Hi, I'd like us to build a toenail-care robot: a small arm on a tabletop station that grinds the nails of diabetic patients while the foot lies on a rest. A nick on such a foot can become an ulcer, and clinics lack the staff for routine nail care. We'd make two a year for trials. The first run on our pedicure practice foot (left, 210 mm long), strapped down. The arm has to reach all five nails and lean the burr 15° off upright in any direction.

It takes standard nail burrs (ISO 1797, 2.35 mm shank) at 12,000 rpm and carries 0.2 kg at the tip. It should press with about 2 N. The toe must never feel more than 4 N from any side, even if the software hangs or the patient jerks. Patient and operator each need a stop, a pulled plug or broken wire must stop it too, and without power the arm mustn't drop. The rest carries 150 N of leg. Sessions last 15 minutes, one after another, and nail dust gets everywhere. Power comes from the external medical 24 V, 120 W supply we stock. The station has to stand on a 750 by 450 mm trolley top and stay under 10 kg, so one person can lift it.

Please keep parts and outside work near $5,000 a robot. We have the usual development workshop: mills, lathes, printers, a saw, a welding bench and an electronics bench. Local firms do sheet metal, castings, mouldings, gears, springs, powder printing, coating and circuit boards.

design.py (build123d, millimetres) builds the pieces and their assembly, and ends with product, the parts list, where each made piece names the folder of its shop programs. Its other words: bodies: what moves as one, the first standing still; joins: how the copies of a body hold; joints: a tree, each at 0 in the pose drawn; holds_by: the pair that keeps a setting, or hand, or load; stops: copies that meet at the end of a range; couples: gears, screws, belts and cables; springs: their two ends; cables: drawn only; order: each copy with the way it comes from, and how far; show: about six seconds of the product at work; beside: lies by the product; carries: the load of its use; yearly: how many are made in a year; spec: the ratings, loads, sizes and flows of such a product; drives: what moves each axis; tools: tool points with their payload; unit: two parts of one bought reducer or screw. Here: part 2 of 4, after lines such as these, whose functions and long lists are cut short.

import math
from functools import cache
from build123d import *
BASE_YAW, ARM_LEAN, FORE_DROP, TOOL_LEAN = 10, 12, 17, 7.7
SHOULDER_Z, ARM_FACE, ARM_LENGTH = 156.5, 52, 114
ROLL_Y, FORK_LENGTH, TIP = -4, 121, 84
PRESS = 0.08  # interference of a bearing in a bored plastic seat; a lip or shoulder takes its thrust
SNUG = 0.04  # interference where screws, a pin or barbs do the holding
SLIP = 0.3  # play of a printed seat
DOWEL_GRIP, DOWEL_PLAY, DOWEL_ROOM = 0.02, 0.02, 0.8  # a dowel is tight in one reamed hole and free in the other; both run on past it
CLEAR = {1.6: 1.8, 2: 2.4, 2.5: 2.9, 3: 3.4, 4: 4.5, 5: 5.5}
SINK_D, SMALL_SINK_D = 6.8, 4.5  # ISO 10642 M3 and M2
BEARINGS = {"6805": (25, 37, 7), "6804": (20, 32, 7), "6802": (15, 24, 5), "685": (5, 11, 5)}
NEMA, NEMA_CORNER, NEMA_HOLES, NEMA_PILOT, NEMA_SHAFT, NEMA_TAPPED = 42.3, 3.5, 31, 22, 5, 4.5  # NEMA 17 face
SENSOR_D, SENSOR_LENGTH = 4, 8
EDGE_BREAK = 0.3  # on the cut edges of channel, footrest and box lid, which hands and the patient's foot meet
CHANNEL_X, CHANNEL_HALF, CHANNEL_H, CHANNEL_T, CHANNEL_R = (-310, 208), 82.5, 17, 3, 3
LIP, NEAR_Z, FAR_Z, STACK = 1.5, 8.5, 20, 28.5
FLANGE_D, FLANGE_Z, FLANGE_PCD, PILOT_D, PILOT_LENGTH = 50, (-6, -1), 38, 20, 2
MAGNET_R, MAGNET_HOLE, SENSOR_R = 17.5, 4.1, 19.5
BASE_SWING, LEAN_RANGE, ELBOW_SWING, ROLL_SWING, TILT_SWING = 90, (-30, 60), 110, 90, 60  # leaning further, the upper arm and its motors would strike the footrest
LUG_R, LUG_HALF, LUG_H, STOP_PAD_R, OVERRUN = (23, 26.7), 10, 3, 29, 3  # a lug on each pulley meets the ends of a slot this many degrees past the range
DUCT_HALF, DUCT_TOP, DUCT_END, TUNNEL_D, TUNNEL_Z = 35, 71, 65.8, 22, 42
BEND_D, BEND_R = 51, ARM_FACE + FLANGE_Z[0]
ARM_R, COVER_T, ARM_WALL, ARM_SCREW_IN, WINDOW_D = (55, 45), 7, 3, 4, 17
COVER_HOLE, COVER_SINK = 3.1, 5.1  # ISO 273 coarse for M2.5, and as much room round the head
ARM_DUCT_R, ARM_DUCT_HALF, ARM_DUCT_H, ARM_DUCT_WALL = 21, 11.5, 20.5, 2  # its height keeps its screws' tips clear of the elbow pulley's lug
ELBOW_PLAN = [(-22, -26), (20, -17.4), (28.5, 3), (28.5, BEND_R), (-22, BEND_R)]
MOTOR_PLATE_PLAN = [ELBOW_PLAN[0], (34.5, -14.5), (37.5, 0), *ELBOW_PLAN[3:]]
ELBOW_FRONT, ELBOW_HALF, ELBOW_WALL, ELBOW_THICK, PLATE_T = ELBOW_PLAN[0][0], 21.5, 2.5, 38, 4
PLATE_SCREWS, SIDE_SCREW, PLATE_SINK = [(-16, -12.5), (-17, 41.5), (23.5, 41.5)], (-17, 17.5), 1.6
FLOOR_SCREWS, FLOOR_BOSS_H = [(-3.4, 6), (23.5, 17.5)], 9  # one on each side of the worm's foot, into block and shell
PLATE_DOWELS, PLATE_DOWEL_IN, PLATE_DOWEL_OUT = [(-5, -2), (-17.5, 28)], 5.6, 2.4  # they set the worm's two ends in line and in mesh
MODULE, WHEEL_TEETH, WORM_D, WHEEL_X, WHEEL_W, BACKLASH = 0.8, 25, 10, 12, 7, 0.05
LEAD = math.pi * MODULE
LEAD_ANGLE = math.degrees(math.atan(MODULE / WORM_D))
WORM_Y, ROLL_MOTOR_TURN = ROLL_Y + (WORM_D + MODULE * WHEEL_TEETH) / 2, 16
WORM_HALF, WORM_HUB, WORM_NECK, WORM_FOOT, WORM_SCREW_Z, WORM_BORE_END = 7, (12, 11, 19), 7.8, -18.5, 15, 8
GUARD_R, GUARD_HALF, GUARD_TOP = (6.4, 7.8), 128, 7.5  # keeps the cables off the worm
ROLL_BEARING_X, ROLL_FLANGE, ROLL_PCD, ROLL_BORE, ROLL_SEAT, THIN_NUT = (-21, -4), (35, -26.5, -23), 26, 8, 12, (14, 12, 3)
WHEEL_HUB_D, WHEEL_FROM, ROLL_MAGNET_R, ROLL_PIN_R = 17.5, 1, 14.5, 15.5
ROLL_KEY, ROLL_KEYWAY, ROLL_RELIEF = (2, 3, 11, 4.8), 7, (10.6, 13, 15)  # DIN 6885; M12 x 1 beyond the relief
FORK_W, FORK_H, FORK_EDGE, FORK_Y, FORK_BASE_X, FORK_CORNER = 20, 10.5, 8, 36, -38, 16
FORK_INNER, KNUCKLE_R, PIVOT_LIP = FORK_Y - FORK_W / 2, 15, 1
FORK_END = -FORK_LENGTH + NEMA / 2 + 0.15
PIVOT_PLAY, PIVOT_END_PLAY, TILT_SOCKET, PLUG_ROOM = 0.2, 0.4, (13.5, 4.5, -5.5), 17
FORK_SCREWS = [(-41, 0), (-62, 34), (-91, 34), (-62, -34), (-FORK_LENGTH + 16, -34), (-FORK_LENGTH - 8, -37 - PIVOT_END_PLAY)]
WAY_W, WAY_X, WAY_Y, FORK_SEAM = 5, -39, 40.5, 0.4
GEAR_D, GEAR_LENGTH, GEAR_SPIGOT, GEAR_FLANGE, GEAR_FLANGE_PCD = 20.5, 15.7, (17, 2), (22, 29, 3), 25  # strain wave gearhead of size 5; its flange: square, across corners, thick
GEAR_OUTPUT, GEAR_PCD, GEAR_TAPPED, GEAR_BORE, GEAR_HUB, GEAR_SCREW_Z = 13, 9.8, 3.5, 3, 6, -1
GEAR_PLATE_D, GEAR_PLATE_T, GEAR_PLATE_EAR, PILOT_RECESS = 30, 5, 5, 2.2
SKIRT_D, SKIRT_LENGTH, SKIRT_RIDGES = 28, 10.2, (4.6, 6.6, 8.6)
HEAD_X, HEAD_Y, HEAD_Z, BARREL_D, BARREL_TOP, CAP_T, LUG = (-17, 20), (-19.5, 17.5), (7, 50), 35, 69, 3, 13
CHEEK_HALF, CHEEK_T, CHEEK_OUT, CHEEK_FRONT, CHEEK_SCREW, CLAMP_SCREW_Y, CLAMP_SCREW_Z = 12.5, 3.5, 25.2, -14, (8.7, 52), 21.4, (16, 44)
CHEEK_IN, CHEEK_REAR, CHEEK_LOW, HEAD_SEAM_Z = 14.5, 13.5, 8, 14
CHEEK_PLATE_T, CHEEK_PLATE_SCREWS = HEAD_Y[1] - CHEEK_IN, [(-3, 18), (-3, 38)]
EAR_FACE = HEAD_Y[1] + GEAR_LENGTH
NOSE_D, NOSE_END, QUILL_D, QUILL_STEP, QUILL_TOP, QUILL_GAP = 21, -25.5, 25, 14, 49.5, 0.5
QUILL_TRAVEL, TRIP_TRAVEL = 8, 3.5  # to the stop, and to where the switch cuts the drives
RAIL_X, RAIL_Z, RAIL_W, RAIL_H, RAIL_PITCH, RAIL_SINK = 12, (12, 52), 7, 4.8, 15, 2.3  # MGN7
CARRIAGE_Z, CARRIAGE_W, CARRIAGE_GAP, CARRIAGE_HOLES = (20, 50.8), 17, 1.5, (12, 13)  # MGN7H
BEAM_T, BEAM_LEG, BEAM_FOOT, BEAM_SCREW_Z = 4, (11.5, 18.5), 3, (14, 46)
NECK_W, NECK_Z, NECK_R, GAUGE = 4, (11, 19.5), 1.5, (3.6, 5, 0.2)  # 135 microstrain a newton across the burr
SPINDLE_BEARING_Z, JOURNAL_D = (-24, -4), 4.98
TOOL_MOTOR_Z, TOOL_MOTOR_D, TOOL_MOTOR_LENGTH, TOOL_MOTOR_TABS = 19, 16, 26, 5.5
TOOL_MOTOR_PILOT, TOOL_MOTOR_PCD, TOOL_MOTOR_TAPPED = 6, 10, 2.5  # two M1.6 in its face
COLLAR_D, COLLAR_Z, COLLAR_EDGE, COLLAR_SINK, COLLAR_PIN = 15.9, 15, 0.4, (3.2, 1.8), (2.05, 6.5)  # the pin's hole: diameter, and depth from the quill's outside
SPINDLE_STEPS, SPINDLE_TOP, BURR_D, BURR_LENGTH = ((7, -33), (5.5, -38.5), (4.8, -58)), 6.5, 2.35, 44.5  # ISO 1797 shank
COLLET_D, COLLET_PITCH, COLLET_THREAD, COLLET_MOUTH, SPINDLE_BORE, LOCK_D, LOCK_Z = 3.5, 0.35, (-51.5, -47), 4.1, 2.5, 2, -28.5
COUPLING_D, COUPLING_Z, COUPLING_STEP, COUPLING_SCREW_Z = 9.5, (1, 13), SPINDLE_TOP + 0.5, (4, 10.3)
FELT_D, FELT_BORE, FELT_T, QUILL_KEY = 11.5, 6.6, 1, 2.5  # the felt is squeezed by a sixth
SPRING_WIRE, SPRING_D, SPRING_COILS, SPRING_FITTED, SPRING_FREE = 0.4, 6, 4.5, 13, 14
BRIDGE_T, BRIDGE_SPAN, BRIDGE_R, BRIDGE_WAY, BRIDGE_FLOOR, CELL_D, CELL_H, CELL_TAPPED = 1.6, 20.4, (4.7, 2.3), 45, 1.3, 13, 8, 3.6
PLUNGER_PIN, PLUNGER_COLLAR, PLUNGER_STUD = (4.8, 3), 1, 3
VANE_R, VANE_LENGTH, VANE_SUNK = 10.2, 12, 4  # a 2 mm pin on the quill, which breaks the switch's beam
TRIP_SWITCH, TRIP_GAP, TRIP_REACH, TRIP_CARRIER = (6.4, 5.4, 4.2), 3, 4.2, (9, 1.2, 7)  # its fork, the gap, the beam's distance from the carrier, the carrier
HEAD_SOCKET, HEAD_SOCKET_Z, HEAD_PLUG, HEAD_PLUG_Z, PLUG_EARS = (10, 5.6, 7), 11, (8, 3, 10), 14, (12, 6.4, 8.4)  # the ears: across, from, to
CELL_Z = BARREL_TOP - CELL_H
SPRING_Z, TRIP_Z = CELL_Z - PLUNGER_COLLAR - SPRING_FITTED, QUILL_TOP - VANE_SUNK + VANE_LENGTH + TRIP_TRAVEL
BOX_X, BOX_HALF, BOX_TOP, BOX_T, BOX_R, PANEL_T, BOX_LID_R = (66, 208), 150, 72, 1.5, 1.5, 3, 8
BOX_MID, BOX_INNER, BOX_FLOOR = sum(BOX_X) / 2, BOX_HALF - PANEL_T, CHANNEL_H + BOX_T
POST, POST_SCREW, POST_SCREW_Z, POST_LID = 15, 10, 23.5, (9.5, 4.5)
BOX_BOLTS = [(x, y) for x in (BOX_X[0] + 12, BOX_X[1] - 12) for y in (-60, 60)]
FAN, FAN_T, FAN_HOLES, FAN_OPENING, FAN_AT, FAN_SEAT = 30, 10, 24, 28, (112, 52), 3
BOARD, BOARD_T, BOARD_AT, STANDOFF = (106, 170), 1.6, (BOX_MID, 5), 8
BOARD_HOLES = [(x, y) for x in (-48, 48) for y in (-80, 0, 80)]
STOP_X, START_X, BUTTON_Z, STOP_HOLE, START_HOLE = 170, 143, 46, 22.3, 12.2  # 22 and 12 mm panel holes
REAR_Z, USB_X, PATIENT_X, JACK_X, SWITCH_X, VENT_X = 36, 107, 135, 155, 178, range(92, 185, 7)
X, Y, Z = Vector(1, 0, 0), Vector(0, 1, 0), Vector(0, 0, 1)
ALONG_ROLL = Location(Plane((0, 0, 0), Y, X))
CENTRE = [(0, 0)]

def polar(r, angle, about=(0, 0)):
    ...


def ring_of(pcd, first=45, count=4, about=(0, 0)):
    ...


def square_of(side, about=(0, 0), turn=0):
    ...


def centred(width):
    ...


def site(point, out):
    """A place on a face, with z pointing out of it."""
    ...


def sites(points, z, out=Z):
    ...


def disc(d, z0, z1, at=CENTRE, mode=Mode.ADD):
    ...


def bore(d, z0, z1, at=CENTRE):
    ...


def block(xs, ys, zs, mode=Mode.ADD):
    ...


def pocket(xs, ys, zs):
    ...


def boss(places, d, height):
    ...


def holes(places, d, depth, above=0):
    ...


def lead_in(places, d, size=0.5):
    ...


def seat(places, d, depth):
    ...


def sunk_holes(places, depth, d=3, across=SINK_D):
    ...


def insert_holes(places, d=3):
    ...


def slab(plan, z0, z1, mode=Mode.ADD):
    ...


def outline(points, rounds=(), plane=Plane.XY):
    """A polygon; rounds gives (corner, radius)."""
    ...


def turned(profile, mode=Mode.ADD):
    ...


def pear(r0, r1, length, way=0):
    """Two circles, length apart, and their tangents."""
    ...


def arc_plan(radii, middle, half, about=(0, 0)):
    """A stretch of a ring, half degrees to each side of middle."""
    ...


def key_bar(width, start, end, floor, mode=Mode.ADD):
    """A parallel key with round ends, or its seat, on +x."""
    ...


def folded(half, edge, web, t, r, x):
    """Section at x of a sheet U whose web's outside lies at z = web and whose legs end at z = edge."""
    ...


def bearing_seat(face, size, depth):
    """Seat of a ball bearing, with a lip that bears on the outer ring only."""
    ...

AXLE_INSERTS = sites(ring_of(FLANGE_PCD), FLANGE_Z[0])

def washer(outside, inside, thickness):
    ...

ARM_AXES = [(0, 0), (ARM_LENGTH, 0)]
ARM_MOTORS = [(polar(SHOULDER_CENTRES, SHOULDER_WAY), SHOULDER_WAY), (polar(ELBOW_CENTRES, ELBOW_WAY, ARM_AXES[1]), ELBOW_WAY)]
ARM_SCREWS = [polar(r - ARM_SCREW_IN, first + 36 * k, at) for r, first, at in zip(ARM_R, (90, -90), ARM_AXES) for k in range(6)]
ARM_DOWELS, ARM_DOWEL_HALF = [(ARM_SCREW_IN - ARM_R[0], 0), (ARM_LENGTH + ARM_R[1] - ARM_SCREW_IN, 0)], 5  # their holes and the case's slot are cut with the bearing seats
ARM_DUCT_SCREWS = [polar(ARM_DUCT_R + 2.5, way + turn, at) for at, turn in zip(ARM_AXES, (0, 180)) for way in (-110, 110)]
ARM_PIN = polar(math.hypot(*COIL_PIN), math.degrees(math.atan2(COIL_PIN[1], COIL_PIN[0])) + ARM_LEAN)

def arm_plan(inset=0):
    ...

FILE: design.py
def make_arm_cover():
    with BuildPart() as cover:
        slab(arm_plan(), 0, COVER_T)
        chamfer(cover.edges().group_by(Axis.Z)[0], 0.6)
        with BuildSketch() as bays:
            add(arm_plan(9))
            with Locations(*[at for at, _ in ARM_MOTORS]):
                Circle(WINDOW_D / 2 + 2.5, mode=Mode.SUBTRACT)
            with Locations(*ARM_AXES):
                Rectangle(3, 120, mode=Mode.SUBTRACT)
            Rectangle(340, 3, mode=Mode.SUBTRACT)
            with Locations(ARM_PIN):
                Circle(5, mode=Mode.SUBTRACT)
        slab(bays.sketch, 3.5, COVER_T, Mode.SUBTRACT)
        with BuildSketch() as lip:
            add(arm_plan(ARM_WALL + SLIP))
            add(arm_plan(ARM_WALL + SLIP + 1.6), mode=Mode.SUBTRACT)
            with Locations(*ARM_SCREWS, *ARM_DOWELS):
                Circle(5, mode=Mode.SUBTRACT)
        slab(lip.sketch, COVER_T, COVER_T + 1.6)
        disc(43, 3.5, NEAR_Z, ARM_AXES)
        for at in ARM_AXES:
            bearing_seat(site((*at, NEAR_Z), Z), "6805", NEAR_Z)
        bore(WINDOW_D, 0, COVER_T, [at for at, _ in ARM_MOTORS])
        bore(COVER_HOLE, 0, COVER_T, ARM_SCREWS)
        bore(COVER_SINK, 0, 3, ARM_SCREWS)
        seat(sites(ARM_DOWELS, COVER_T), 3 - DOWEL_GRIP, ARM_DOWEL_HALF + DOWEL_ROOM)
        bore(3.1, 1.5, COVER_T, [ARM_PIN])  # pin for the shoulder spring
    return cover.part


def make_arm_duct():
    """One of two like halves, which meet between the motors."""
    top, half = STACK + ARM_DUCT_H, ARM_LENGTH / 2 - 0.1
    with BuildPart() as duct:
        for inset, z, mode in ((0, top, Mode.ADD), (ARM_DUCT_WALL, top - ARM_DUCT_WALL, Mode.SUBTRACT)):
            with BuildSketch() as plan:
                Circle(ARM_DUCT_R - inset)
                Rectangle(half, 2 * (ARM_DUCT_HALF - inset), align=(Align.MIN, Align.CENTER))
                fillet([v for v in plan.vertices() if 1 < v.X < ARM_DUCT_R and abs(v.Y) > 1], 6 + inset)
            slab(plan.sketch, STACK, z, mode)
        disc(8, STACK, top, ARM_DUCT_SCREWS[:2])
        bore(CLEAR[3], STACK, top, ARM_DUCT_SCREWS[:2])
        with BuildSketch(Plane.XY.offset(top - ARM_DUCT_WALL)):  # way out for the motor's cable
            with Locations((34, 0)):
                RectangleRounded(24, 18, 3)
        extrude(amount=ARM_DUCT_WALL, mode=Mode.SUBTRACT)
    return duct.part


# ---------------------------------------------------------------- elbow; x rearward along the fork, y along the elbow axis
WORM_AT = (WHEEL_X, WORM_Y)
SIDE_ANGLE = math.degrees(math.atan2(ELBOW_PLAN[1][1] - ELBOW_PLAN[0][1], ELBOW_PLAN[1][0] - ELBOW_PLAN[0][0]))
SIDE_SCREWS = [site((*polar(SIDE_SCREW[0] - ELBOW_FRONT, SIDE_ANGLE, ELBOW_PLAN[0]), s * SIDE_SCREW[1]), (*polar(1, SIDE_ANGLE - 90), 0)) for s in (-1, 1)]
SIDE_INSERTS = [s * Pos(0, 0, -ELBOW_WALL) for s in SIDE_SCREWS]
ELBOW_FLANGE = Location(Plane((0, ARM_FACE, 0), X, Y))
ROLL_MOTOR_SCREWS = square_of(NEMA_HOLES, WORM_AT, ROLL_MOTOR_TURN)
BLOCK_DOWELS = sites(PLATE_DOWELS, ELBOW_HALF) + sites(PLATE_DOWELS, -ELBOW_HALF, -Z)
FLOOR_INSERTS = sites(FLOOR_SCREWS, -ELBOW_HALF, -Z)
ROLL_LEAD_AT, ROLL_SENSOR_Y = (4.5, 35.3), ROLL_Y + ROLL_MAGNET_R + 2.5


def elbow_plan(grow=0):
    with BuildSketch() as plan:
        add(outline(ELBOW_PLAN, [(1, 10), (2, 14), (3, 3)]))
        if grow:
            offset(amount=grow, kind=Kind.INTERSECTION)
    return plan.sketch


def make_elbow_shell():
    with BuildPart() as shell:
        slab(elbow_plan(), -ELBOW_HALF, ELBOW_HALF)
        fillet(shell.edges().filter_by(Axis.Z).sort_by(Axis.Y)[0], 1)
        with BuildSketch() as room:
            add(elbow_plan(-ELBOW_WALL))
            inner = polar(ELBOW_WALL, SIDE_ANGLE + 90, ELBOW_PLAN[0])
            add(outline([polar(-2, SIDE_ANGLE, inner), polar(10, SIDE_ANGLE, inner), (-10, ELBOW_THICK), (-25, ELBOW_THICK)]))
            with Locations((0, ELBOW_THICK)):
                Rectangle(80, 20, align=(Align.CENTER, Align.MIN), mode=Mode.SUBTRACT)
        slab(room.sketch, -ELBOW_HALF, ELBOW_HALF, Mode.SUBTRACT)
        block((-13, -10.5), (ELBOW_THICK - 3, ELBOW_THICK), (-ELBOW_HALF, ELBOW_HALF))  # stop for the bearing block
        disc(8, -ELBOW_HALF, FLOOR_BOSS_H - ELBOW_HALF, FLOOR_SCREWS[1:])
        seat([ELBOW_FLANGE * Pos(0, 0, FLANGE_Z[0])], PILOT_D, BEND_R - ELBOW_THICK)
        insert_holes([ELBOW_FLANGE * s for s in AXLE_INSERTS])
        insert_holes(sites(PLATE_SCREWS[1:], ELBOW_HALF) + sites(PLATE_SCREWS[1:], -ELBOW_HALF, -Z) + FLOOR_INSERTS[1:])
        holes(SIDE_SCREWS, CLEAR[3], ELBOW_WALL)
        holes([site((ELBOW_PLAN[2][0], WORM_Y, WORM_SCREW_Z), X)], 5, 5)  # key hole for the worm's set screw
    return shell.part


def make_bearing_block():
    inner, rear = polar(ELBOW_WALL, SIDE_ANGLE + 90, ELBOW_PLAN[0]), ROLL_BEARING_X[1] + BEARINGS["6802"][2]
    wall = lambda x: (x, inner[1] + (x - inner[0]) * math.tan(math.radians(SIDE_ANGLE)))
    seat_r, front = (BEARINGS["6802"][1] - PRESS) / 2, ROLL_BEARING_X[0] + BEARINGS["6802"][2]
    with BuildPart() as carrier:
        slab(outline([wall(ELBOW_FRONT), wall(rear), (rear, ROLL_Y + 14.6), (-13.1, ROLL_Y + 14.6), (-13.1, ELBOW_THICK - 0.2), (ELBOW_FRONT, ELBOW_THICK - 0.2)]), -ELBOW_HALF, ELBOW_HALF)
        way = [(0, ELBOW_FRONT), (seat_r + 0.5, ELBOW_FRONT), (seat_r, ELBOW_FRONT + 0.5), (seat_r, front), (seat_r - 0.6, front), (seat_r - 2, front + 1.4),
               (seat_r - 2, ROLL_BEARING_X[1]), (seat_r, ROLL_BEARING_X[1]), (seat_r, rear - 0.5), (seat_r + 0.5, rear), (0, rear)]
        revolve(outline([(x, ROLL_Y + r) for r, x in way]), Axis((0, ROLL_Y, 0), X), mode=Mode.SUBTRACT)
        insert_holes(SIDE_INSERTS + sites(PLATE_SCREWS[:1], ELBOW_HALF) + sites(PLATE_SCREWS[:1], -ELBOW_HALF, -Z) + FLOOR_INSERTS[:1])
        holes([site((ELBOW_FRONT, ROLL_SENSOR_Y, 0), -X)], SENSOR_D + 0.1, 9)
        seat(BLOCK_DOWELS, 3 - DOWEL_GRIP, PLATE_DOWEL_IN + DOWEL_ROOM)
        track = arc_plan((ROLL_PIN_R - 1 - SLIP, ROLL_PIN_R + 1 + SLIP), 180, ROLL_SWING + OVERRUN + math.degrees(1 / ROLL_PIN_R))  # its ends stop the roll
        extrude(track.moved(Pos(ELBOW_FRONT, ROLL_Y, 0) * ALONG_ROLL), 2, dir=X, mode=Mode.SUBTRACT)
    return carrier.part


def plate_holes(face, out, more=()):
    sunk_holes(sites(PLATE_SCREWS[:1], face, Z * out), PLATE_T)
    for d, depth in ((CLEAR[3], PLATE_T), (6.2, PLATE_SINK)):
        holes(sites([*PLATE_SCREWS[1:], *more], face, Z * out), d, depth)
    seat(sites(PLATE_DOWELS, out * ELBOW_HALF, -Z * out), 3 + DOWEL_PLAY, PLATE_DOWEL_OUT + DOWEL_ROOM)


def make_motor_plate():
    top = ELBOW_HALF + PLATE_T
    with BuildPart() as plate:
        slab(outline(MOTOR_PLATE_PLAN, [(0, 1), (1, 1), (2, 3), (3, 3), (4, 1)]), ELBOW_HALF, top)
        seat(sites([WORM_AT], top), NEMA_PILOT + DOWEL_PLAY, PLATE_T)  # NEMA 17 pilot
        sunk_holes(sites(ROLL_MOTOR_SCREWS, ELBOW_HALF, -Z), PLATE_T)
        plate_holes(top, 1)
        bore(7, ELBOW_HALF, top, [ROLL_LEAD_AT])
    return plate.part


def make_floor_plate():
    bottom = -ELBOW_HALF - PLATE_T
    with BuildPart() as plate:
        slab(outline([ELBOW_PLAN[0], (22.5, -17.3), (31, 3), *ELBOW_PLAN[3:]], [(0, 1), (1, 10), (2, 14), (3, 3), (4, 1)]), bottom, -ELBOW_HALF)
        disc(16, -ELBOW_HALF, WORM_FOOT, [WORM_AT])
        slab(arc_plan(GUARD_R, 90, GUARD_HALF, WORM_AT), WORM_FOOT, GUARD_TOP)
        bearing_seat(site((*WORM_AT, WORM_FOOT), Z), "685", 5)
        bore(8, WORM_FOOT - 5.6, WORM_FOOT, [WORM_AT])
        plate_holes(bottom, -1, FLOOR_SCREWS)
    return plate.part


WORM_TIP, WORM_ROOT = WORM_D / 2 + MODULE, WORM_D / 2 - 1.25 * MODULE
WORM_OUTSIDE = [(2.1, WORM_FOOT - 5), (2.5, WORM_FOOT - 4.6), (2.5, WORM_FOOT), (3.4, WORM_FOOT), (3.4, -WORM_HALF - 0.5), (WORM_NECK / 2, -WORM_HALF), (WORM_TIP, -WORM_HALF + 1.1), (WORM_TIP, WORM_HALF),
                (WORM_NECK / 2, WORM_HALF), (WORM_NECK / 2, WORM_HUB[1]), (WORM_HUB[0] / 2, WORM_HUB[1]), (WORM_HUB[0] / 2, WORM_HUB[2] - 0.4), (WORM_HUB[0] / 2 - 0.4, WORM_HUB[2])]
WORM_GAP = LEAD / 2 + BACKLASH - 2.5 * MODULE * math.tan(math.radians(20))  # width of the groove's floor


def make_worm():
    """Single start, right-handed, 20 degree flanks; at z = 0 the groove faces +x."""
    top, start = WORM_TIP + 0.2, -4 * LEAD
    flank = WORM_GAP / 2 + (top - WORM_ROOT) * math.tan(math.radians(20))
    groove = outline([(WORM_ROOT, start - WORM_GAP / 2), (top, start - flank), (top, start + flank), (WORM_ROOT, start + WORM_GAP / 2)], plane=Plane.XZ)
    turn = sweep(groove, Helix(LEAD, LEAD, WORM_D / 2, center=(0, 0, start)), is_frenet=True)
    with BuildPart() as worm:
        turned([(0, WORM_OUTSIDE[0][1]), *WORM_OUTSIDE, (0, WORM_HUB[2])])
        for k in range(8):
            add(turn.moved(Pos(0, 0, k * LEAD)), mode=Mode.SUBTRACT)
        seat([site((0, 0, WORM_HUB[2]), Z)], NEMA_SHAFT, WORM_HUB[2] - WORM_BORE_END)
        holes([site((0, WORM_HUB[0] / 2, WORM_SCREW_Z), Y)], 3, WORM_HUB[0] / 2)  # tapped M3
    return worm.part


def gear_plan():
    """Involute teeth, one of them on +x."""
    pitch, angle = MODULE * WHEEL_TEETH / 2, math.radians(20)
    base, tip, root = pitch * math.cos(angle), pitch + MODULE, pitch - 1.25 * MODULE
    involute = lambda a: math.tan(a) - a
    half = lambda r: math.degrees((LEAD / 2 - BACKLASH / 2) / (2 * pitch) + involute(angle) - involute(math.acos(min(base / r, 1))))
    with BuildSketch() as plan:
        with BuildLine():
            for k in range(WHEEL_TEETH):
                at, step = 360 * k / WHEEL_TEETH, 360 / WHEEL_TEETH
                for s in (-1, 1):
                    Line(polar(root, at + s * half(base)), polar(base, at + s * half(base)))
                    ThreePointArc(*[polar(r, at + s * half(r)) for r in (base, pitch, tip)])
                ThreePointArc(polar(tip, at - half(tip)), polar(tip, at), polar(tip, at + half(tip)))
                ThreePointArc(polar(root, at + half(base)), polar(root, at + step / 2), polar(root, at + step - half(base)))
        make_face()
    return plan.sketch


def make_worm_wheel():
    twist = math.degrees(WHEEL_W * math.tan(math.radians(LEAD_ANGLE)) / (MODULE * WHEEL_TEETH / 2))
    start, end = WHEEL_X - WHEEL_W / 2, WHEEL_X + WHEEL_W / 2
    teeth = Solid.extrude_linear_with_rotation(gear_plan().face().moved(Pos(0, 0, start) * Rot(0, 0, -twist / 2)), (0, 0, start), (0, 0, WHEEL_W), twist)
    with BuildPart() as wheel:
        add(teeth)
        disc(WHEEL_HUB_D, WHEEL_FROM, start)
        seat([site((0, 0, WHEEL_FROM), -Z)], ROLL_SEAT, end - WHEEL_FROM)
        pocket((0, ROLL_KEYWAY), (-ROLL_KEY[0] / 2, ROLL_KEY[0] / 2), (WHEEL_FROM, end))
    return wheel.part


ROLL_END = WHEEL_X + WHEEL_W / 2 + THIN_NUT[2]
ROLL_OUTSIDE = [(5.5, ROLL_FLANGE[1] - 1.5), (5.9, ROLL_FLANGE[1] - 1.1), (5.9, ROLL_FLANGE[1]), (ROLL_FLANGE[0] / 2 - 0.3, ROLL_FLANGE[1]), (ROLL_FLANGE[0] / 2, ROLL_FLANGE[1] + 0.3), (ROLL_FLANGE[0] / 2, ROLL_FLANGE[2] - 0.3),
                (ROLL_FLANGE[0] / 2 - 0.3, ROLL_FLANGE[2]), (8.75, ROLL_FLANGE[2]), (8.75, ROLL_BEARING_X[0]), (7.5, ROLL_BEARING_X[0]), (7.5, WHEEL_FROM - 0.3), (7.2, WHEEL_FROM),
                (ROLL_SEAT / 2 - 0.01, WHEEL_FROM), (ROLL_SEAT / 2 - 0.01, ROLL_END - 0.5), (ROLL_SEAT / 2 - 0.51, ROLL_END)]
ROLL_SCREWS = sites(ring_of(ROLL_PCD), ROLL_FLANGE[2])
ROLL_MAGNET, ROLL_PIN, ROLL_PIN_HOLE = polar(ROLL_MAGNET_R, ROLL_SWING), (-ROLL_PIN_R, 0), 2 - DOWEL_GRIP


def make_roll_shaft():
    first = ROLL_OUTSIDE[0][1]
    with BuildPart() as shaft:
        turned([(ROLL_BORE / 2, first), *ROLL_OUTSIDE, (ROLL_BORE / 2, ROLL_END)])
        lead_in([site((0, 0, first), -Z), site((0, 0, ROLL_END), Z)], ROLL_BORE, 0.8)
        d, z0, z1 = ROLL_RELIEF
        turned([(d / 2, z0), (7, z0), (7, z1), (d / 2, z1)], Mode.SUBTRACT)
        key_bar(*ROLL_KEY, Mode.SUBTRACT)
        sunk_holes(ROLL_SCREWS, ROLL_FLANGE[2] - ROLL_FLANGE[1])
        bore(MAGNET_HOLE, *ROLL_FLANGE[1:], [ROLL_MAGNET])
        bore(ROLL_PIN_HOLE, *ROLL_FLANGE[1:], [ROLL_PIN])
    return shaft.part


# ---------------------------------------------------------------- fork; parted at z = 0
FORK_INSERTS = [ALONG_ROLL * s for s in sites(ring_of(ROLL_PCD), ROLL_FLANGE[1])]
EAR_SCREWS = [site((-FORK_LENGTH + NEMA_HOLES / 2, FORK_INNER, s * NEMA_HOLES / 2), -Y) for s in (-1, 1)]
PIVOT, PIVOT_GROOVE = site((-FORK_LENGTH, -FORK_INNER - PIVOT_LIP, 0), Y), BEARINGS["6802"][2] + PIVOT_END_PLAY


def fork_section(x, y, height, low_r, high_r):
    a, b = y - FORK_W / 2, y + FORK_W / 2
    return outline([(a + FORK_SEAM, 0), (b - FORK_SEAM, 0), (b, FORK_SEAM), (b, height), (a, height), (a, FORK_SEAM)], [(3, high_r), (4, low_r)], Plane.YZ.offset(x))


@cache
def fork_half():
    with BuildPart() as half:
        with BuildLine() as path:
            FilletPolyline((FORK_END, FORK_Y), (FORK_BASE_X, FORK_Y), (FORK_BASE_X, -FORK_Y), (FORK_END, -FORK_Y), radius=FORK_CORNER)
        sweep(fork_section(FORK_END, FORK_Y, FORK_H, FORK_EDGE, FORK_EDGE), path.wire())
        knuckle = fork_section(-FORK_LENGTH, -FORK_Y, KNUCKLE_R, 13, 1.5)
        loft([fork_section(FORK_END, -FORK_Y, FORK_H, FORK_EDGE, FORK_EDGE), knuckle], ruled=True)
        revolve(knuckle, Axis((-FORK_LENGTH, 0, 0), -Y), 90)
        boss([site((ROLL_FLANGE[1], 0, 0), -X)], ROLL_FLANGE[0], 7)
        ear = [(-FORK_LENGTH + 10, 0), (FORK_END + 12, 0), (FORK_END + 12, 5), (FORK_END + 0.5, NEMA / 2), (-FORK_LENGTH + 10, NEMA / 2)]
        extrude(outline(ear, [(3, 4), (4, 4)], Plane.XZ.offset(-EAR_FACE)), EAR_FACE - FORK_INNER - 0.01, dir=-Y)
        split(bisect_by=Plane.XY)
        holes([site((-FORK_LENGTH, FORK_INNER, 0), -Y)], GEAR_PLATE_D, EAR_FACE - FORK_INNER)
        sunk_holes(EAR_SCREWS[1:], EAR_FACE - FORK_INNER)
        seat([site((ROLL_FLANGE[1], 0, 0), X)], 12, 2)
        holes([PIVOT], BEARINGS["6802"][1] + PIVOT_PLAY, PIVOT_GROOVE)  # the ring is bedded in epoxy between two lips, against the one toward the tool
        holes([PIVOT], 20.5, PIVOT_GROOVE + PIVOT_LIP, PIVOT_LIP + 1)
        for s, end in ((1, FORK_END), (-1, -FORK_LENGTH + 9)):  # cable ways
            with BuildLine() as way:
                CenterArc((WAY_X + 11, s * 11), 11, -90 * s, -90 * s)
                FilletPolyline((WAY_X, s * 11), (WAY_X, s * WAY_Y), (end, s * WAY_Y), radius=16)
                if s < 0:
                    CenterArc((end, -WAY_Y + 9), 9, -90, -90)
            with BuildSketch(Plane.YZ.offset(WAY_X + 11)):
                Rectangle(WAY_W + s * 0.2, WAY_W + s * 0.2)
            sweep(path=way.wire(), mode=Mode.SUBTRACT)
        pocket((-36, -27.5), (-5.5, 5.5), (0, 3.5))
        pocket((-FORK_LENGTH - 3.5, -FORK_LENGTH + 11), (-42, PIVOT.position.Y - PIVOT_GROOVE - PIVOT_LIP), (0, 4.5))  # room for the loop that the tilt winds and unwinds
        pocket((FORK_END, FORK_END + PLUG_ROOM), (38.3, FORK_Y + FORK_W), (0, TILT_SOCKET[0] / 2 + 0.5))  # the tilt motor's socket and its plug's travel, open to the side
        insert_holes(FORK_INSERTS[:2])
    return half.part


def make_fork_upper():
    with BuildPart() as half:
        add(fork_half())
        insert_holes(sites(FORK_SCREWS, 0, -Z))
    return half.part


def make_fork_lower():
    with BuildPart() as half:
        add(mirror(fork_half(), Plane.XY, mode=Mode.PRIVATE))
        bore(CLEAR[3], -FORK_H, 0, FORK_SCREWS)
        bore(6, -KNUCKLE_R, -6, FORK_SCREWS)
    return half.part


GEAR_FLANGE_SCREWS, GEAR_PLATE_EARS = ring_of(GEAR_FLANGE_PCD), square_of(NEMA_HOLES)[::3]


def gear_plate_plan():
    with BuildSketch() as plan:
        for way in (-45, 45):
            add(pear(GEAR_PLATE_D / 2, GEAR_PLATE_EAR, NEMA_HOLES / math.sqrt(2), way))
        Rectangle(NEMA_HOLES / 2 + GEAR_PLATE_EAR, NEMA_HOLES, align=(Align.MIN, Align.CENTER))
    return plan.sketch


def make_gear_plate():
    """Centres the tilt's gearhead on its motor and takes the gear's reaction; the motor's two screws clamp it to the fork's ears."""
    with BuildPart() as plate:
        slab(gear_plate_plan(), 0, GEAR_PLATE_T)
        bore(GEAR_SPIGOT[0] + DOWEL_PLAY, 0, GEAR_PLATE_T)
        seat(sites(CENTRE, 0, -Z), NEMA_PILOT + DOWEL_PLAY, PILOT_RECESS)  # NEMA 17 pilot
        bore(2, 0, GEAR_PLATE_T, GEAR_FLANGE_SCREWS)  # tapped M2
        bore(CLEAR[3], 0, GEAR_PLATE_T, GEAR_PLATE_EARS)
    return plate.part


# ---------------------------------------------------------------- tool head; z up the tool, y along the tilt axis
CAP_SCREWS = square_of(2 * LUG)
CHEEK_SCREWS = [site((s * CHEEK_SCREW[0], HEAD_Y[0], CHEEK_SCREW[1]), -Y) for s in (-1, 1)]
CLAMP_SCREWS = [site((CHEEK_FRONT, CLAMP_SCREW_Y, z), -X) for z in CLAMP_SCREW_Z]
CHEEK_PLATE = Location(Plane((0, HEAD_Y[1], 0), X, -Y))  # on the gear's output face
GEAR_SCREWS, PLATE_TO_CHEEK = sites(ring_of(GEAR_PCD, 90, 3), CHEEK_PLATE_T), sites(CHEEK_PLATE_SCREWS, CHEEK_PLATE_T)
CHEEK_INSERTS = [CHEEK_PLATE * s for s in sites(CHEEK_PLATE_SCREWS, 0)]
EAR_WAY, EAR_WAY_D = polar(NEMA_HOLES / math.sqrt(2), 45 + FORE_DROP + TOOL_LEAN), SINK_D + 0.6  # way in for the tilt motor's upper screw
SKIRT_SCREW = site((-SKIRT_D / 2 - 1, HEAD_Y[1] + 3.5, 0), -X)
BEAM = Location(Plane((HEAD_X[1], 0, 0), Y, X))  # on the housing's back
BEAM_SCREWS = [(s * sum(BEAM_LEG) / 2, z) for s in (-1, 1) for z in BEAM_SCREW_Z]
BEAM_INSERTS = [BEAM * s for s in sites(BEAM_SCREWS, 0)]
NECK_AT = Vector(HEAD_X[1] + BEAM_T / 2, 0, sum(NECK_Z) / 2)
GAUGES = [Location(Plane(NECK_AT + out * across / 2, Z.cross(out), out)) for out, across in ((-Y, NECK_W), (X, BEAM_T), (Y, NECK_W), (-X, BEAM_T))]
RAIL_SCREWS = [site((RAIL_X + RAIL_H, 0, sum(RAIL_Z) / 2 + k * RAIL_PITCH), X) for k in (-1, 0, 1)]

TONGUE_SCREWS = [(s * CARRIAGE_HOLES[0] / 2, (sum(CARRIAGE_Z) + t * CARRIAGE_HOLES[1]) / 2) for s in (-1, 1) for t in (-1, 1)]
CARRIAGE_SCREWS = [BEAM * s for s in sites(TONGUE_SCREWS, 0)]
BRIDGE_SCREWS = ring_of(BRIDGE_SPAN, BRIDGE_WAY, 2)
LEAD_Y, LEAD_FLOOR = HEAD_Y[0] + 1.8, HEAD_Y[0] + 3.7
TRIP_Y, HEAD_PLUG_TOP = -VANE_R - TRIP_REACH, HEAD_PLUG_Z + HEAD_PLUG[2]
GAUGE_WAY = Vector(-2, LEAD_Y, HEAD_PLUG_TOP + 8), Vector(HEAD_X[1], -8, NECK_Z[0] + 2.5)  # from over the plug to the beam's neck


def rail_way(z0, z1):
    pocket((0, RAIL_X + RAIL_H + QUILL_GAP), (-RAIL_W / 2 - QUILL_GAP, RAIL_W / 2 + QUILL_GAP), (z0, z1))


def make_tool_housing():
    (x0, x1), (y0, y1), (z0, z1) = HEAD_X, HEAD_Y, HEAD_Z
    rib, rear, half, far = CHEEK_HALF + SLIP / 2, CHEEK_REAR + SLIP / 2, CARRIAGE_W / 2 + QUILL_GAP, BEAM_LEG[1] + 0.5
    with BuildPart() as housing:
        plan = [(x0, y0 + 3), (x0 + 2, y0 - 2.5), (-rib, y0 - 2.5), (-rib, y0), (rib, y0), (rib, y0 - 2.5), (x1, y0 - 2.5), (x1, far), (rear, far), (rear, CHEEK_IN),
                (CHEEK_FRONT, CHEEK_IN), (CHEEK_FRONT, CHEEK_OUT + 1), (x0, CHEEK_OUT + 1), (x0, 8), (x0 - 1.5, 3), (x0 - 1.5, -10)]
        slab(outline(plan), z0, z1)
        disc(BARREL_D - 0.2, z1, BARREL_TOP)
        disc(7.4, z1, BARREL_TOP, CAP_SCREWS)
        block((-CHEEK_HALF, CHEEK_HALF), (y0, -10), (z1, CHEEK_SCREW[1] + 4))
        block((-6, 6), (y0, -10), (z1, BARREL_TOP))
        for s in (-1, 1):  # ribs that centre the guide beam's legs, and stop its tongue before the neck yields
            block((x1, x1 + BEAM_T - 1), (s * half, s * (BEAM_LEG[0] - 0.1)), (CARRIAGE_Z[0], z1))
        pocket((x0 - 1, CHEEK_FRONT), (y1 - 6, CHEEK_OUT + 1), (z0, 11))
        front = [plan[0], *plan[:-5:-1]]
        slab(outline([*[(x + 0.4, y) for x, y in front], *[(x - 1, y) for x, y in front[::-1]]]), HEAD_SEAM_Z - 0.4, HEAD_SEAM_Z + 0.4, Mode.SUBTRACT)  # seam across the front
        seat([site((0, 0, BARREL_TOP), Z)], QUILL_D + 2 * QUILL_GAP, BARREL_TOP - QUILL_STEP)  # its floor is the quill's lower stop; the quill's sides touch nothing
        bore(NOSE_D + 2 * QUILL_GAP, z0, QUILL_STEP)
        pocket((0, x1), (-half, half), (CARRIAGE_Z[0] - QUILL_GAP, BARREL_TOP))
        pocket((x1 - 1.2, x1), (-half, half), (NECK_Z[0], CARRIAGE_Z[0]))  # room behind the beam's neck
        rail_way(RAIL_Z[0] - 1, CARRIAGE_Z[0])
        pocket((-2, 2), (y0, LEAD_FLOOR), (z0, BARREL_TOP))  # cable way
        pocket(centred(HEAD_SOCKET[0] + 2 * SLIP), (y0, LEAD_Y + HEAD_SOCKET[1] / 2 + SLIP), (z0, HEAD_SOCKET_Z + HEAD_SOCKET[2] + SLIP))  # the cheek's socket rides up this way onto the plug
        for width, zs in ((HEAD_PLUG[0], (z0, GAUGE_WAY[0].Z + 1)), (PLUG_EARS[0], (HEAD_PLUG_Z + PLUG_EARS[1] - 0.2, HEAD_PLUG_Z + PLUG_EARS[2]))):
            pocket(centred(width + SLIP), (y0, LEAD_Y + HEAD_PLUG[1] / 2), zs)
        holes([site(GAUGE_WAY[1], GAUGE_WAY[1] - GAUGE_WAY[0])], 2.4, (GAUGE_WAY[1] - GAUGE_WAY[0]).length - 1, 2)
        pocket(centred(TRIP_CARRIER[0] + SLIP), (LEAD_FLOOR, TRIP_Y), (TRIP_Z - TRIP_CARRIER[2] / 2, BARREL_TOP))  # the quill's switch stands on the floor of this slot
        pocket(centred(TRIP_SWITCH[0] + SLIP), (TRIP_Y, 0), (TRIP_Z - TRIP_SWITCH[2] / 2 - SLIP, BARREL_TOP))
        insert_holes(sites(CAP_SCREWS, BARREL_TOP), 2.5)
        insert_holes(CHEEK_SCREWS + BEAM_INSERTS)
        holes(CLAMP_SCREWS, CLEAR[3], 0, CHEEK_FRONT - x0)
    return housing.part


def beam_plan(stock=0):
    """stock: what the laser leaves on each flank of the neck."""
    (inner, outer), (low, high), top, neck = BEAM_LEG, NECK_Z, HEAD_Z[1], NECK_W / 2 + stock
    side = [(outer, BEAM_FOOT), (outer, top), (inner, top), (inner, low), (neck, low), (neck, high), (CARRIAGE_W / 2, high), (CARRIAGE_W / 2, top)]
    return outline(side + [(-x, y) for x, y in side[::-1]], [(k, NECK_R) for k in range(2 * len(side))])


def make_guide_beam():
    """Its legs are screwed to the housing and its tongue carries the quill's guide, so every force across the burr bends the neck, which has a strain gauge on each face."""
    with BuildPart() as beam:
        slab(beam_plan(), 0, BEAM_T)
        bore(CLEAR[3], 0, BEAM_T, BEAM_SCREWS)
        bore(CLEAR[2], 0, BEAM_T, TONGUE_SCREWS)
    return beam.part


def make_tool_cap():
    top, stop, r = BARREL_TOP + CAP_T, QUILL_TOP + QUILL_TRAVEL, QUILL_D / 2 + QUILL_GAP - SLIP / 2
    with BuildPart() as cap:
        disc(BARREL_D, BARREL_TOP, top)
        disc(7.4, BARREL_TOP, top, CAP_SCREWS)
        block((-6, 6), (HEAD_Y[0], 0), (BARREL_TOP, top))
        block((RAIL_X + CARRIAGE_GAP, HEAD_X[1]), centred(CARRIAGE_W + QUILL_GAP), (CARRIAGE_Z[1] + QUILL_GAP, top))  # shuts the carriage's way in
        block((r - 1.8, HEAD_X[1]), centred(CARRIAGE_W + QUILL_GAP), (stop, top))
        turned([(r - 1.8, stop), (r - 0.4, stop), (r, stop + 0.4), (r, BARREL_TOP), (r - 1.8, BARREL_TOP)])  # the spigot is the quill's upper stop, and leads an overload past the load cell
        rail_way(HEAD_Z[1], RAIL_Z[1] + QUILL_TRAVEL + 1)
        with Locations(Rot(0, 0, BRIDGE_WAY)):
            pocket((-r, r), (-3.5, 3.5), (stop, stop + BRIDGE_T + 3))
        pocket((-7, 6), (-QUILL_D, 0), (stop, BARREL_TOP))
        sunk_holes(sites(CENTRE, top), CAP_T)  # carries the load cell
        bore(CLEAR[2.5], BARREL_TOP, top, CAP_SCREWS)
    return cap.part


def make_pivot_cheek():
    face, h, z = HEAD_Y[0] - CHEEK_T, CHEEK_HALF, CHEEK_SCREW[1] + 4
    with BuildPart() as cheek:
        plan = outline([(-h, -h), (h, -h), (h, z), (6, z + 2), (6, BARREL_TOP + CAP_T), (-6, BARREL_TOP + CAP_T), (-6, z + 2), (-h, z)], [(0, h - 0.5), (1, h - 0.5), (2, 2), (7, 2)], Plane.XZ.offset(-face))
        extrude(plan, CHEEK_T, dir=Y)
        end = PIVOT.position.Y - BEARINGS["6802"][2]
        hub = [(0, face), (h - 0.2, face), (h - 0.8, -FORK_INNER + 0.5), (8.75, -FORK_INNER + 0.5), (8.75, PIVOT.position.Y), (7.5, PIVOT.position.Y), (7.5, end + 0.5), (7, end), (0, end)]
        revolve(outline(hub), Axis.Y)
        holes([site((0, HEAD_Y[0], 0), Y)], 9.5, 15)
        extrude(outline([(HEAD_Y[0], 0), (HEAD_Y[0], 9), (face + 0.5, 5), (face + 0.5, 0)], plane=Plane.YZ), 2, both=True, mode=Mode.SUBTRACT)
        pocket(centred(HEAD_SOCKET[0] + 0.2), (LEAD_Y - HEAD_SOCKET[1] / 2, HEAD_Y[0]), (HEAD_SOCKET_Z, HEAD_SOCKET_Z + HEAD_SOCKET[2] + 0.2))  # its ends take the push and pull on the head's socket
        holes(CHEEK_SCREWS, CLEAR[3], 0, CHEEK_T)
    return cheek.part


def cheek_plan():
    corners = [(CHEEK_FRONT, 0), (CHEEK_REAR, 0), (CHEEK_REAR, 30), (-2, HEAD_Z[1] - 1), (CHEEK_FRONT, HEAD_Z[1] - 1)]
    with BuildSketch() as plan:
        add(outline(corners, [(2, 10), (3, 4)]))
        Circle(SKIRT_D / 2)
        with Locations(EAR_WAY):
            Circle(EAR_WAY_D / 2, mode=Mode.SUBTRACT)
    return plan.sketch


def make_cheek_plate():
    """Takes the tilt's torque off the gear's small flange in metal, and hands it to the printed cheek on two screws that stand far apart."""
    with BuildPart() as plate:
        slab(cheek_plan(), 0, CHEEK_PLATE_T)
        sunk_holes(GEAR_SCREWS, CHEEK_PLATE_T, 2, SMALL_SINK_D)
        sunk_holes(PLATE_TO_CHEEK, CHEEK_PLATE_T)
    return plate.part


def make_drive_cheek():
    face, r = site((0, HEAD_Y[1], 0), Y), SKIRT_D / 2
    with BuildPart() as cheek:
        boss([face], SKIRT_D, SKIRT_LENGTH)  # the ridged skirt turns round the gear's case
        for y in SKIRT_RIDGES:
            revolve(outline([(r + 0.1, HEAD_Y[1] + y - 0.6), (r - 0.5, HEAD_Y[1] + y), (r + 0.1, HEAD_Y[1] + y + 0.6)]), Axis.Y, mode=Mode.SUBTRACT)
        with BuildSketch() as arm:
            add(cheek_plan())
            split(bisect_by=Plane.XZ.offset(-CHEEK_LOW), keep=Keep.BOTTOM)
        extrude(arm.sketch.moved(CHEEK_PLATE), CHEEK_OUT - HEAD_Y[1], dir=Y)
        block((SKIRT_SCREW.position.X, 0), (HEAD_Y[1], HEAD_Y[1] + 7), centred(7))
        seat([face * Pos(0, 0, SKIRT_LENGTH)], GEAR_D + 1, SKIRT_LENGTH)
        insert_holes([SKIRT_SCREW], 2.5)  # a screw shuts this sight hole
        insert_holes(CLAMP_SCREWS + CHEEK_INSERTS)
    return cheek.part


QUILL_OUTSIDE = [(NOSE_D / 2 - 0.5, NOSE_END), (NOSE_D / 2, NOSE_END + 0.5), (NOSE_D / 2, QUILL_STEP), (QUILL_D / 2 - 0.4, QUILL_STEP), (QUILL_D / 2, QUILL_STEP + 0.4), (QUILL_D / 2, QUILL_TOP)]
QUILL_SEAT, QUILL_WAIST, QUILL_RELIEF, QUILL_SOCKET = BEARINGS["685"][1] - PRESS, 10, 11.5, TOOL_MOTOR_D - SNUG
QUILL_SEAT_TOP, QUILL_SOCKET_TOP, QUILL_MOUTH = SPINDLE_BEARING_Z[1] + BEARINGS["685"][2] + 0.5, TOOL_MOTOR_Z + TOOL_MOTOR_LENGTH, TOOL_MOTOR_D + 0.2
QUILL_KEY_HOLES = [site((0, -QUILL_D / 2, z), -Y) for z in COUPLING_SCREW_Z]
VANE_AT, VANE_HOLE, BRIDGE_TAPPED = (0, -VANE_R), 2 - DOWEL_GRIP, 5.5
COLLAR_SCREWS, COLLAR_LOCK = ring_of(TOOL_MOTOR_PCD, 0, 2), site((0, -QUILL_D / 2, (COLLAR_Z + TOOL_MOTOR_Z) / 2), -Y)


def make_quill():
    with BuildPart() as quill:
        turned([(0, NOSE_END), *QUILL_OUTSIDE, (0, QUILL_TOP)])
        bore(QUILL_WAIST, NOSE_END, QUILL_TOP)
        seat([site((0, 0, NOSE_END), -Z)], QUILL_SEAT, SPINDLE_BEARING_Z[0] + BEARINGS["685"][2] - NOSE_END)
        bore(QUILL_MOUTH, QUILL_SOCKET_TOP, QUILL_TOP)
        bore(QUILL_SOCKET, COLLAR_Z, QUILL_SOCKET_TOP)
        lead_in([site((0, 0, QUILL_SOCKET_TOP), Z)], QUILL_SOCKET, (QUILL_MOUTH - QUILL_SOCKET) / 2)
        seat([site((0, 0, COLLAR_Z), Z)], QUILL_RELIEF, COLLAR_Z - QUILL_SEAT_TOP)
        holes([site((0, 0, QUILL_SEAT_TOP), Z)], QUILL_SEAT, QUILL_SEAT_TOP - SPINDLE_BEARING_Z[1])
        lead_in([site((0, 0, QUILL_SEAT_TOP), Z)], QUILL_SEAT, (QUILL_RELIEF - QUILL_SEAT) / 2)
        pocket((RAIL_X, QUILL_D), (-RAIL_W, RAIL_W), (QUILL_STEP, QUILL_TOP))  # flat for the rail
        holes(RAIL_SCREWS, 2, RAIL_X + RAIL_H - TOOL_MOTOR_D / 2 + 0.5)  # tapped M2
        holes(sites(BRIDGE_SCREWS, QUILL_TOP), 2, BRIDGE_TAPPED)  # tapped M2
        holes(QUILL_KEY_HOLES, QUILL_KEY, QUILL_D / 2)
        holes([COLLAR_LOCK], 2, QUILL_D / 2)  # tapped M2
        holes(sites([VANE_AT], QUILL_TOP), VANE_HOLE, VANE_SUNK + DOWEL_ROOM)
    return quill.part


def make_motor_collar():
    """Screwed to the burr motor's face. A set screw through the quill's wall stands 2 mm deep in it as a pin, so the motor neither turns nor lifts when the warm socket lets go."""
    with BuildPart() as collar:
        disc(COLLAR_D, COLLAR_Z, TOOL_MOTOR_Z)
        chamfer(collar.edges().sort_by(Axis.Z)[0], COLLAR_EDGE)
        bore(TOOL_MOTOR_PILOT + DOWEL_PLAY, COLLAR_Z, TOOL_MOTOR_Z)
        bore(CLEAR[1.6], COLLAR_Z, TOOL_MOTOR_Z, COLLAR_SCREWS)
        holes(sites(COLLAR_SCREWS, COLLAR_Z, -Z), *COLLAR_SINK)
        holes([COLLAR_LOCK], *COLLAR_PIN)
    return collar.part


def make_quill_bridge():
    """The spring stands in its cup; at the quill's stop it is still 2 mm short of plunger and load cell."""
    top = QUILL_TOP + BRIDGE_T
    with BuildPart() as bridge:
        for way in (BRIDGE_WAY, BRIDGE_WAY + 180):
            slab(pear(*BRIDGE_R, BRIDGE_SPAN / 2, way), QUILL_TOP, top)
        disc(2 * BRIDGE_R[0] - 0.2, SPRING_Z - BRIDGE_FLOOR, QUILL_TOP)
        seat(sites(CENTRE, top), SPRING_D + 2 * SLIP, top - SPRING_Z)
        bore(CLEAR[2], QUILL_TOP, top, BRIDGE_SCREWS)
    return bridge.part


SPRING_TOP = SPRING_Z + SPRING_FITTED
PLUNGER_OUTSIDE = [(PLUNGER_PIN[0] / 2 - 0.5, SPRING_TOP - PLUNGER_PIN[1]), (PLUNGER_PIN[0] / 2, SPRING_TOP - PLUNGER_PIN[1] + 0.5), (PLUNGER_PIN[0] / 2, SPRING_TOP),
                   (SPRING_D / 2, SPRING_TOP), (SPRING_D / 2, CELL_Z), (1.5, CELL_Z), (1.5, CELL_Z + PLUNGER_STUD - 0.3), (1.2, CELL_Z + PLUNGER_STUD)]
PLUNGER_RELIEF = (2.3, CELL_Z, CELL_Z + 1)  # of the M3 stud


def make_plunger():
    """Screwed into the load cell, it is the spring's upper seat and nothing else, so the cell never bears more than the spring's 2.6 N."""
    d, z0, z1 = PLUNGER_RELIEF
    with BuildPart() as plunger:
        turned([(0, PLUNGER_OUTSIDE[0][1]), *PLUNGER_OUTSIDE, (0, PLUNGER_OUTSIDE[-1][1])])
        turned([(d / 2, z0), (2, z0), (2, z1), (d / 2, z1)], Mode.SUBTRACT)
    return plunger.part


(D0, Z0), (D1, Z1), (D2, Z2) = SPINDLE_STEPS
SPINDLE_OUTSIDE = [(D2 / 2, Z2), (D2 / 2, Z1 - 0.4), (D1 / 2, Z1), (D1 / 2, Z0 - 0.7), (D0 / 2, Z0), (D0 / 2, SPINDLE_BEARING_Z[0]), (JOURNAL_D / 2, SPINDLE_BEARING_Z[0]), (JOURNAL_D / 2, SPINDLE_TOP - 0.4), (2.1, SPINDLE_TOP)]
BURR_END, COLLET_CONE = BURR_LENGTH - TIP, Z2 + (COLLET_MOUTH - COLLET_D) / 2 / math.tan(math.radians(30))


def make_spindle():
    with BuildPart() as spindle:
        turned([(0, Z2), *SPINDLE_OUTSIDE, (0, SPINDLE_TOP)])
        bore(SPINDLE_BORE, Z2, BURR_END + 0.5)
        bore(COLLET_D, Z2, COLLET_THREAD[1] + 1)  # reamed to guide the collet, then tapped
        turned([(0, Z2), (COLLET_MOUTH / 2, Z2), (COLLET_D / 2, COLLET_CONE), (0, COLLET_CONE)], Mode.SUBTRACT)
        holes([site((D0 / 2, 0, LOCK_Z), X)], LOCK_D, D0)  # a pin through it holds the spindle while the collet is turned
    return spindle.part


COUPLING_OUTSIDE = [(3.4, COUPLING_Z[0]), (3.4, COUPLING_Z[0] + 0.5), (COUPLING_D / 2 - 0.3, COUPLING_Z[0] + 0.5), (COUPLING_D / 2, COUPLING_Z[0] + 0.8), (COUPLING_D / 2, COUPLING_Z[1] - 0.3), (COUPLING_D / 2 - 0.3, COUPLING_Z[1])]
COUPLING_SCREWS = [site((0, -COUPLING_D / 2, z), -Y) for z in COUPLING_SCREW_Z]


def make_coupling():
    with BuildPart() as coupling:
        turned([(0, COUPLING_Z[0]), *COUPLING_OUTSIDE, (0, COUPLING_Z[1])])
        bore(5, COUPLING_Z[0], COUPLING_STEP)
        bore(4.8, COUPLING_Z[0], COUPLING_STEP + 0.5)
        bore(2, *COUPLING_Z)
        holes(COUPLING_SCREWS, 2, COUPLING_D / 2)  # tapped M2
    return coupling.part


def make_felt_ring():
    return washer(FELT_D, FELT_BORE, FELT_T)


def make_quill_spring():
    return washer(SPRING_D, SPRING_D - 2 * SPRING_WIRE, SPRING_FITTED)


# ---------------------------------------------------------------- control box
BOX_CORNERS = [(x + sx * BOX_T, sy * BOX_INNER, sx, -sy) for x, sx in zip(BOX_X, (1, -1)) for sy in (-1, 1)]  # inside corner, and the ways inward
WALL_SCREWS = [site((x - sx * BOX_T, y + sy * POST_SCREW, POST_SCREW_Z), -sx * X) for x, y, sx, sy in BOX_CORNERS]
PANEL_SCREWS = [site((x + sx * POST_SCREW, y - sy * PANEL_T, POST_SCREW_Z), -sy * Y) for x, y, sx, sy in BOX_CORNERS]
BOX_LID_SCREWS = [(x + sx * POST_LID[0], y + sy * POST_LID[1]) for x, y, sx, sy in BOX_CORNERS]
STANDOFFS = [(BOARD_AT[0] + x, BOARD_AT[1] + y) for x, y in BOARD_HOLES]
ENTRY = site((BOX_X[0], 0, TUNNEL_Z), -X)
STOP, START = [Location(Plane((x, -BOX_HALF, BUTTON_Z), X, -Y)) for x in (STOP_X, START_X)]
FAN_FACE = Location(Plane((FAN_AT[0], -BOX_INNER + FAN_SEAT, FAN_AT[1]), X, Y))
USB, PATIENT, JACK, SWITCH = [Location(Plane((x, BOX_HALF, REAR_Z), X, Y)) for x in (USB_X, PATIENT_X, JACK_X, SWITCH_X)]
GROMMET_HOLE, STANDOFF_HOLE = 26, 4.2


def make_box_tray():
    with BuildPart() as tray:
        section = folded(BOX_MID - BOX_X[0], BOX_TOP, CHANNEL_H, BOX_T, BOX_R, -BOX_INNER)
        extrude(section.moved(Pos(BOX_MID, 0, 0) * Rot(0, 0, 90)), 2 * BOX_INNER, dir=Y)
        holes(WALL_SCREWS, CLEAR[3], BOX_T + 0.5)
        holes([ENTRY], GROMMET_HOLE, BOX_T)
        bore(CLEAR[4], CHANNEL_H, BOX_FLOOR, BOX_BOLTS)
        bore(STANDOFF_HOLE, CHANNEL_H, BOX_FLOOR, STANDOFFS)
    return tray.part


def make_box_lid():
    with BuildPart() as lid:
        with BuildSketch(Plane.XY.offset(BOX_TOP)):
            with Locations((BOX_MID, 0)):
                RectangleRounded(BOX_X[1] - BOX_X[0], 2 * BOX_HALF, BOX_LID_R)
        extrude(amount=BOX_T)
        chamfer(lid.edges().group_by(Axis.Z)[-1], EDGE_BREAK)
        bore(CLEAR[3], BOX_TOP, BOX_TOP + BOX_T, BOX_LID_SCREWS)
    return lid.part


def make_box_post():
    """The same about its diagonal, so that one print serves all four corners."""
    height, z = BOX_TOP - BOX_FLOOR, POST_SCREW_Z - BOX_FLOOR
    with BuildPart() as post:
        block((0, POST), (0, POST), (0, height))
        chamfer(post.edges().group_by(Axis.Z)[0].filter_by(lambda e: min(e.center().X, e.center().Y) < 0.1), BOX_R)
        insert_holes([site((0, POST_SCREW, z), -X), site((POST_SCREW, 0, z), -Y), *sites([POST_LID, POST_LID[::-1]], height)])
    return post.part


def make_fan_panel():
    with BuildPart() as panel:
        block(BOX_X, (-BOX_HALF, -BOX_INNER), (CHANNEL_H, BOX_TOP))
        block((FAN_AT[0] - FAN / 2 - 1, FAN_AT[0] + FAN / 2 + 1), (-BOX_INNER, -BOX_INNER + FAN_SEAT), (FAN_AT[1] - FAN / 2 - 1, FAN_AT[1] + FAN / 2 + 1))
        holes([FAN_FACE], FAN_OPENING, FAN_SEAT + PANEL_T)
        holes([FAN_FACE * s for s in sites(square_of(FAN_HOLES), 0)], 2.3, FAN_SEAT + PANEL_T)  # 30 mm fan
        holes([STOP], STOP_HOLE, PANEL_T)
        holes([START], START_HOLE, PANEL_T)
        holes(PANEL_SCREWS[::2], CLEAR[3], PANEL_T)
    return panel.part


def make_socket_panel():
    with BuildPart() as panel:
        block(BOX_X, (BOX_INNER, BOX_HALF), (CHANNEL_H, BOX_TOP))
        for x in VENT_X:
            pocket((x - 1.5, x + 1.5), (BOX_INNER, BOX_HALF), (50, 66))
        holes([JACK, PATIENT], 8.2, PANEL_T)
        holes([USB], 12.2, PANEL_T)
        with Locations(SWITCH):
            Box(19 - SNUG, 12.7, 2 * PANEL_T, mode=Mode.SUBTRACT)
        holes(PANEL_SCREWS[1::2], CLEAR[3], PANEL_T)
    return panel.part


def make_controller_board():
    with BuildPart() as board:
        with BuildSketch():
            Rectangle(*BOARD)
        extrude(amount=BOARD_T)
        bore(3.2, 0, BOARD_T, BOARD_HOLES)
    return board.part


# ---------------------------------------------------------------- bought parts
HEADS = {"ISO4762": {1.6: (3, 1.6), 2: (3.8, 2), 2.5: (4.5, 2.5), 3: (5.5, 3), 4: (7, 4), 5: (8.5, 5)}, "ISO7380": {2.5: (4.7, 1.3), 3: (5.7, 1.65), 4: (7.6, 2.2)}, "ISO7045": {3: (5.6, 2.4)}, "TAPPING": {2.9: (5.6, 2.4)}}


@cache
def screw(kind, d, length):
    with BuildPart() as part:
        disc(d, -length, 0)
        top = 0
        if kind == "ISO10642":
            turned([(0, -0.62 * d), (d / 2, -0.62 * d), (1.12 * d, 0), (0, 0)])
        elif kind in HEADS:
            across, top = HEADS[kind][d]
            disc(across, 0, top)
            fillet(part.edges().sort_by(Axis.Z)[-1], 0.3 if kind == "ISO4762" else 0.75 * top)
        with BuildSketch(Plane.XY.offset(top)):
            RegularPolygon(d * (0.25 if kind == "ISO4026" else 0.4 if kind == "ISO4762" else 0.33), 6, major_radius=False)
        extrude(amount=-0.39 * d, mode=Mode.SUBTRACT)
    return part.part


def stepped(steps, hole=0):
    """A round part from (diameter, from, to)."""
    with BuildPart() as part:
        for d, z0, z1 in steps:
            disc(d, z0, z1)
        if hole:
            bore(hole, min(s[1] for s in steps), max(s[2] for s in steps))
    return part.part


def ring_split(size):
    inside, outside, _ = BEARINGS[size]
    return inside + 0.32 * (outside - inside)


def inner_ring(size):
    return washer(ring_split(size), BEARINGS[size][0], BEARINGS[size][2])


def outer_ring(size):
    return washer(BEARINGS[size][1], ring_split(size) + 0.4, BEARINGS[size][2])


def hex_nut(af, d, height):
    with BuildPart() as nut:
        with BuildSketch():
            RegularPolygon(af / 2, 6, major_radius=False)
            Circle(d / 2, mode=Mode.SUBTRACT)
        extrude(amount=height)
    return nut.part


def make_axle_nut():
    with BuildPart() as nut:
        turned([(10, 0), (13, 0), (16, 1.5), (16, 6), (10, 6)])
        with PolarLocations(16, 4):
            Box(4, 4, 12, mode=Mode.SUBTRACT)
    return nut.part


def nema_plan(corner, ease, side=NEMA):
    with BuildSketch() as plan:
        Rectangle(side, side)
        ease(plan.vertices(), corner)
    return plan.sketch
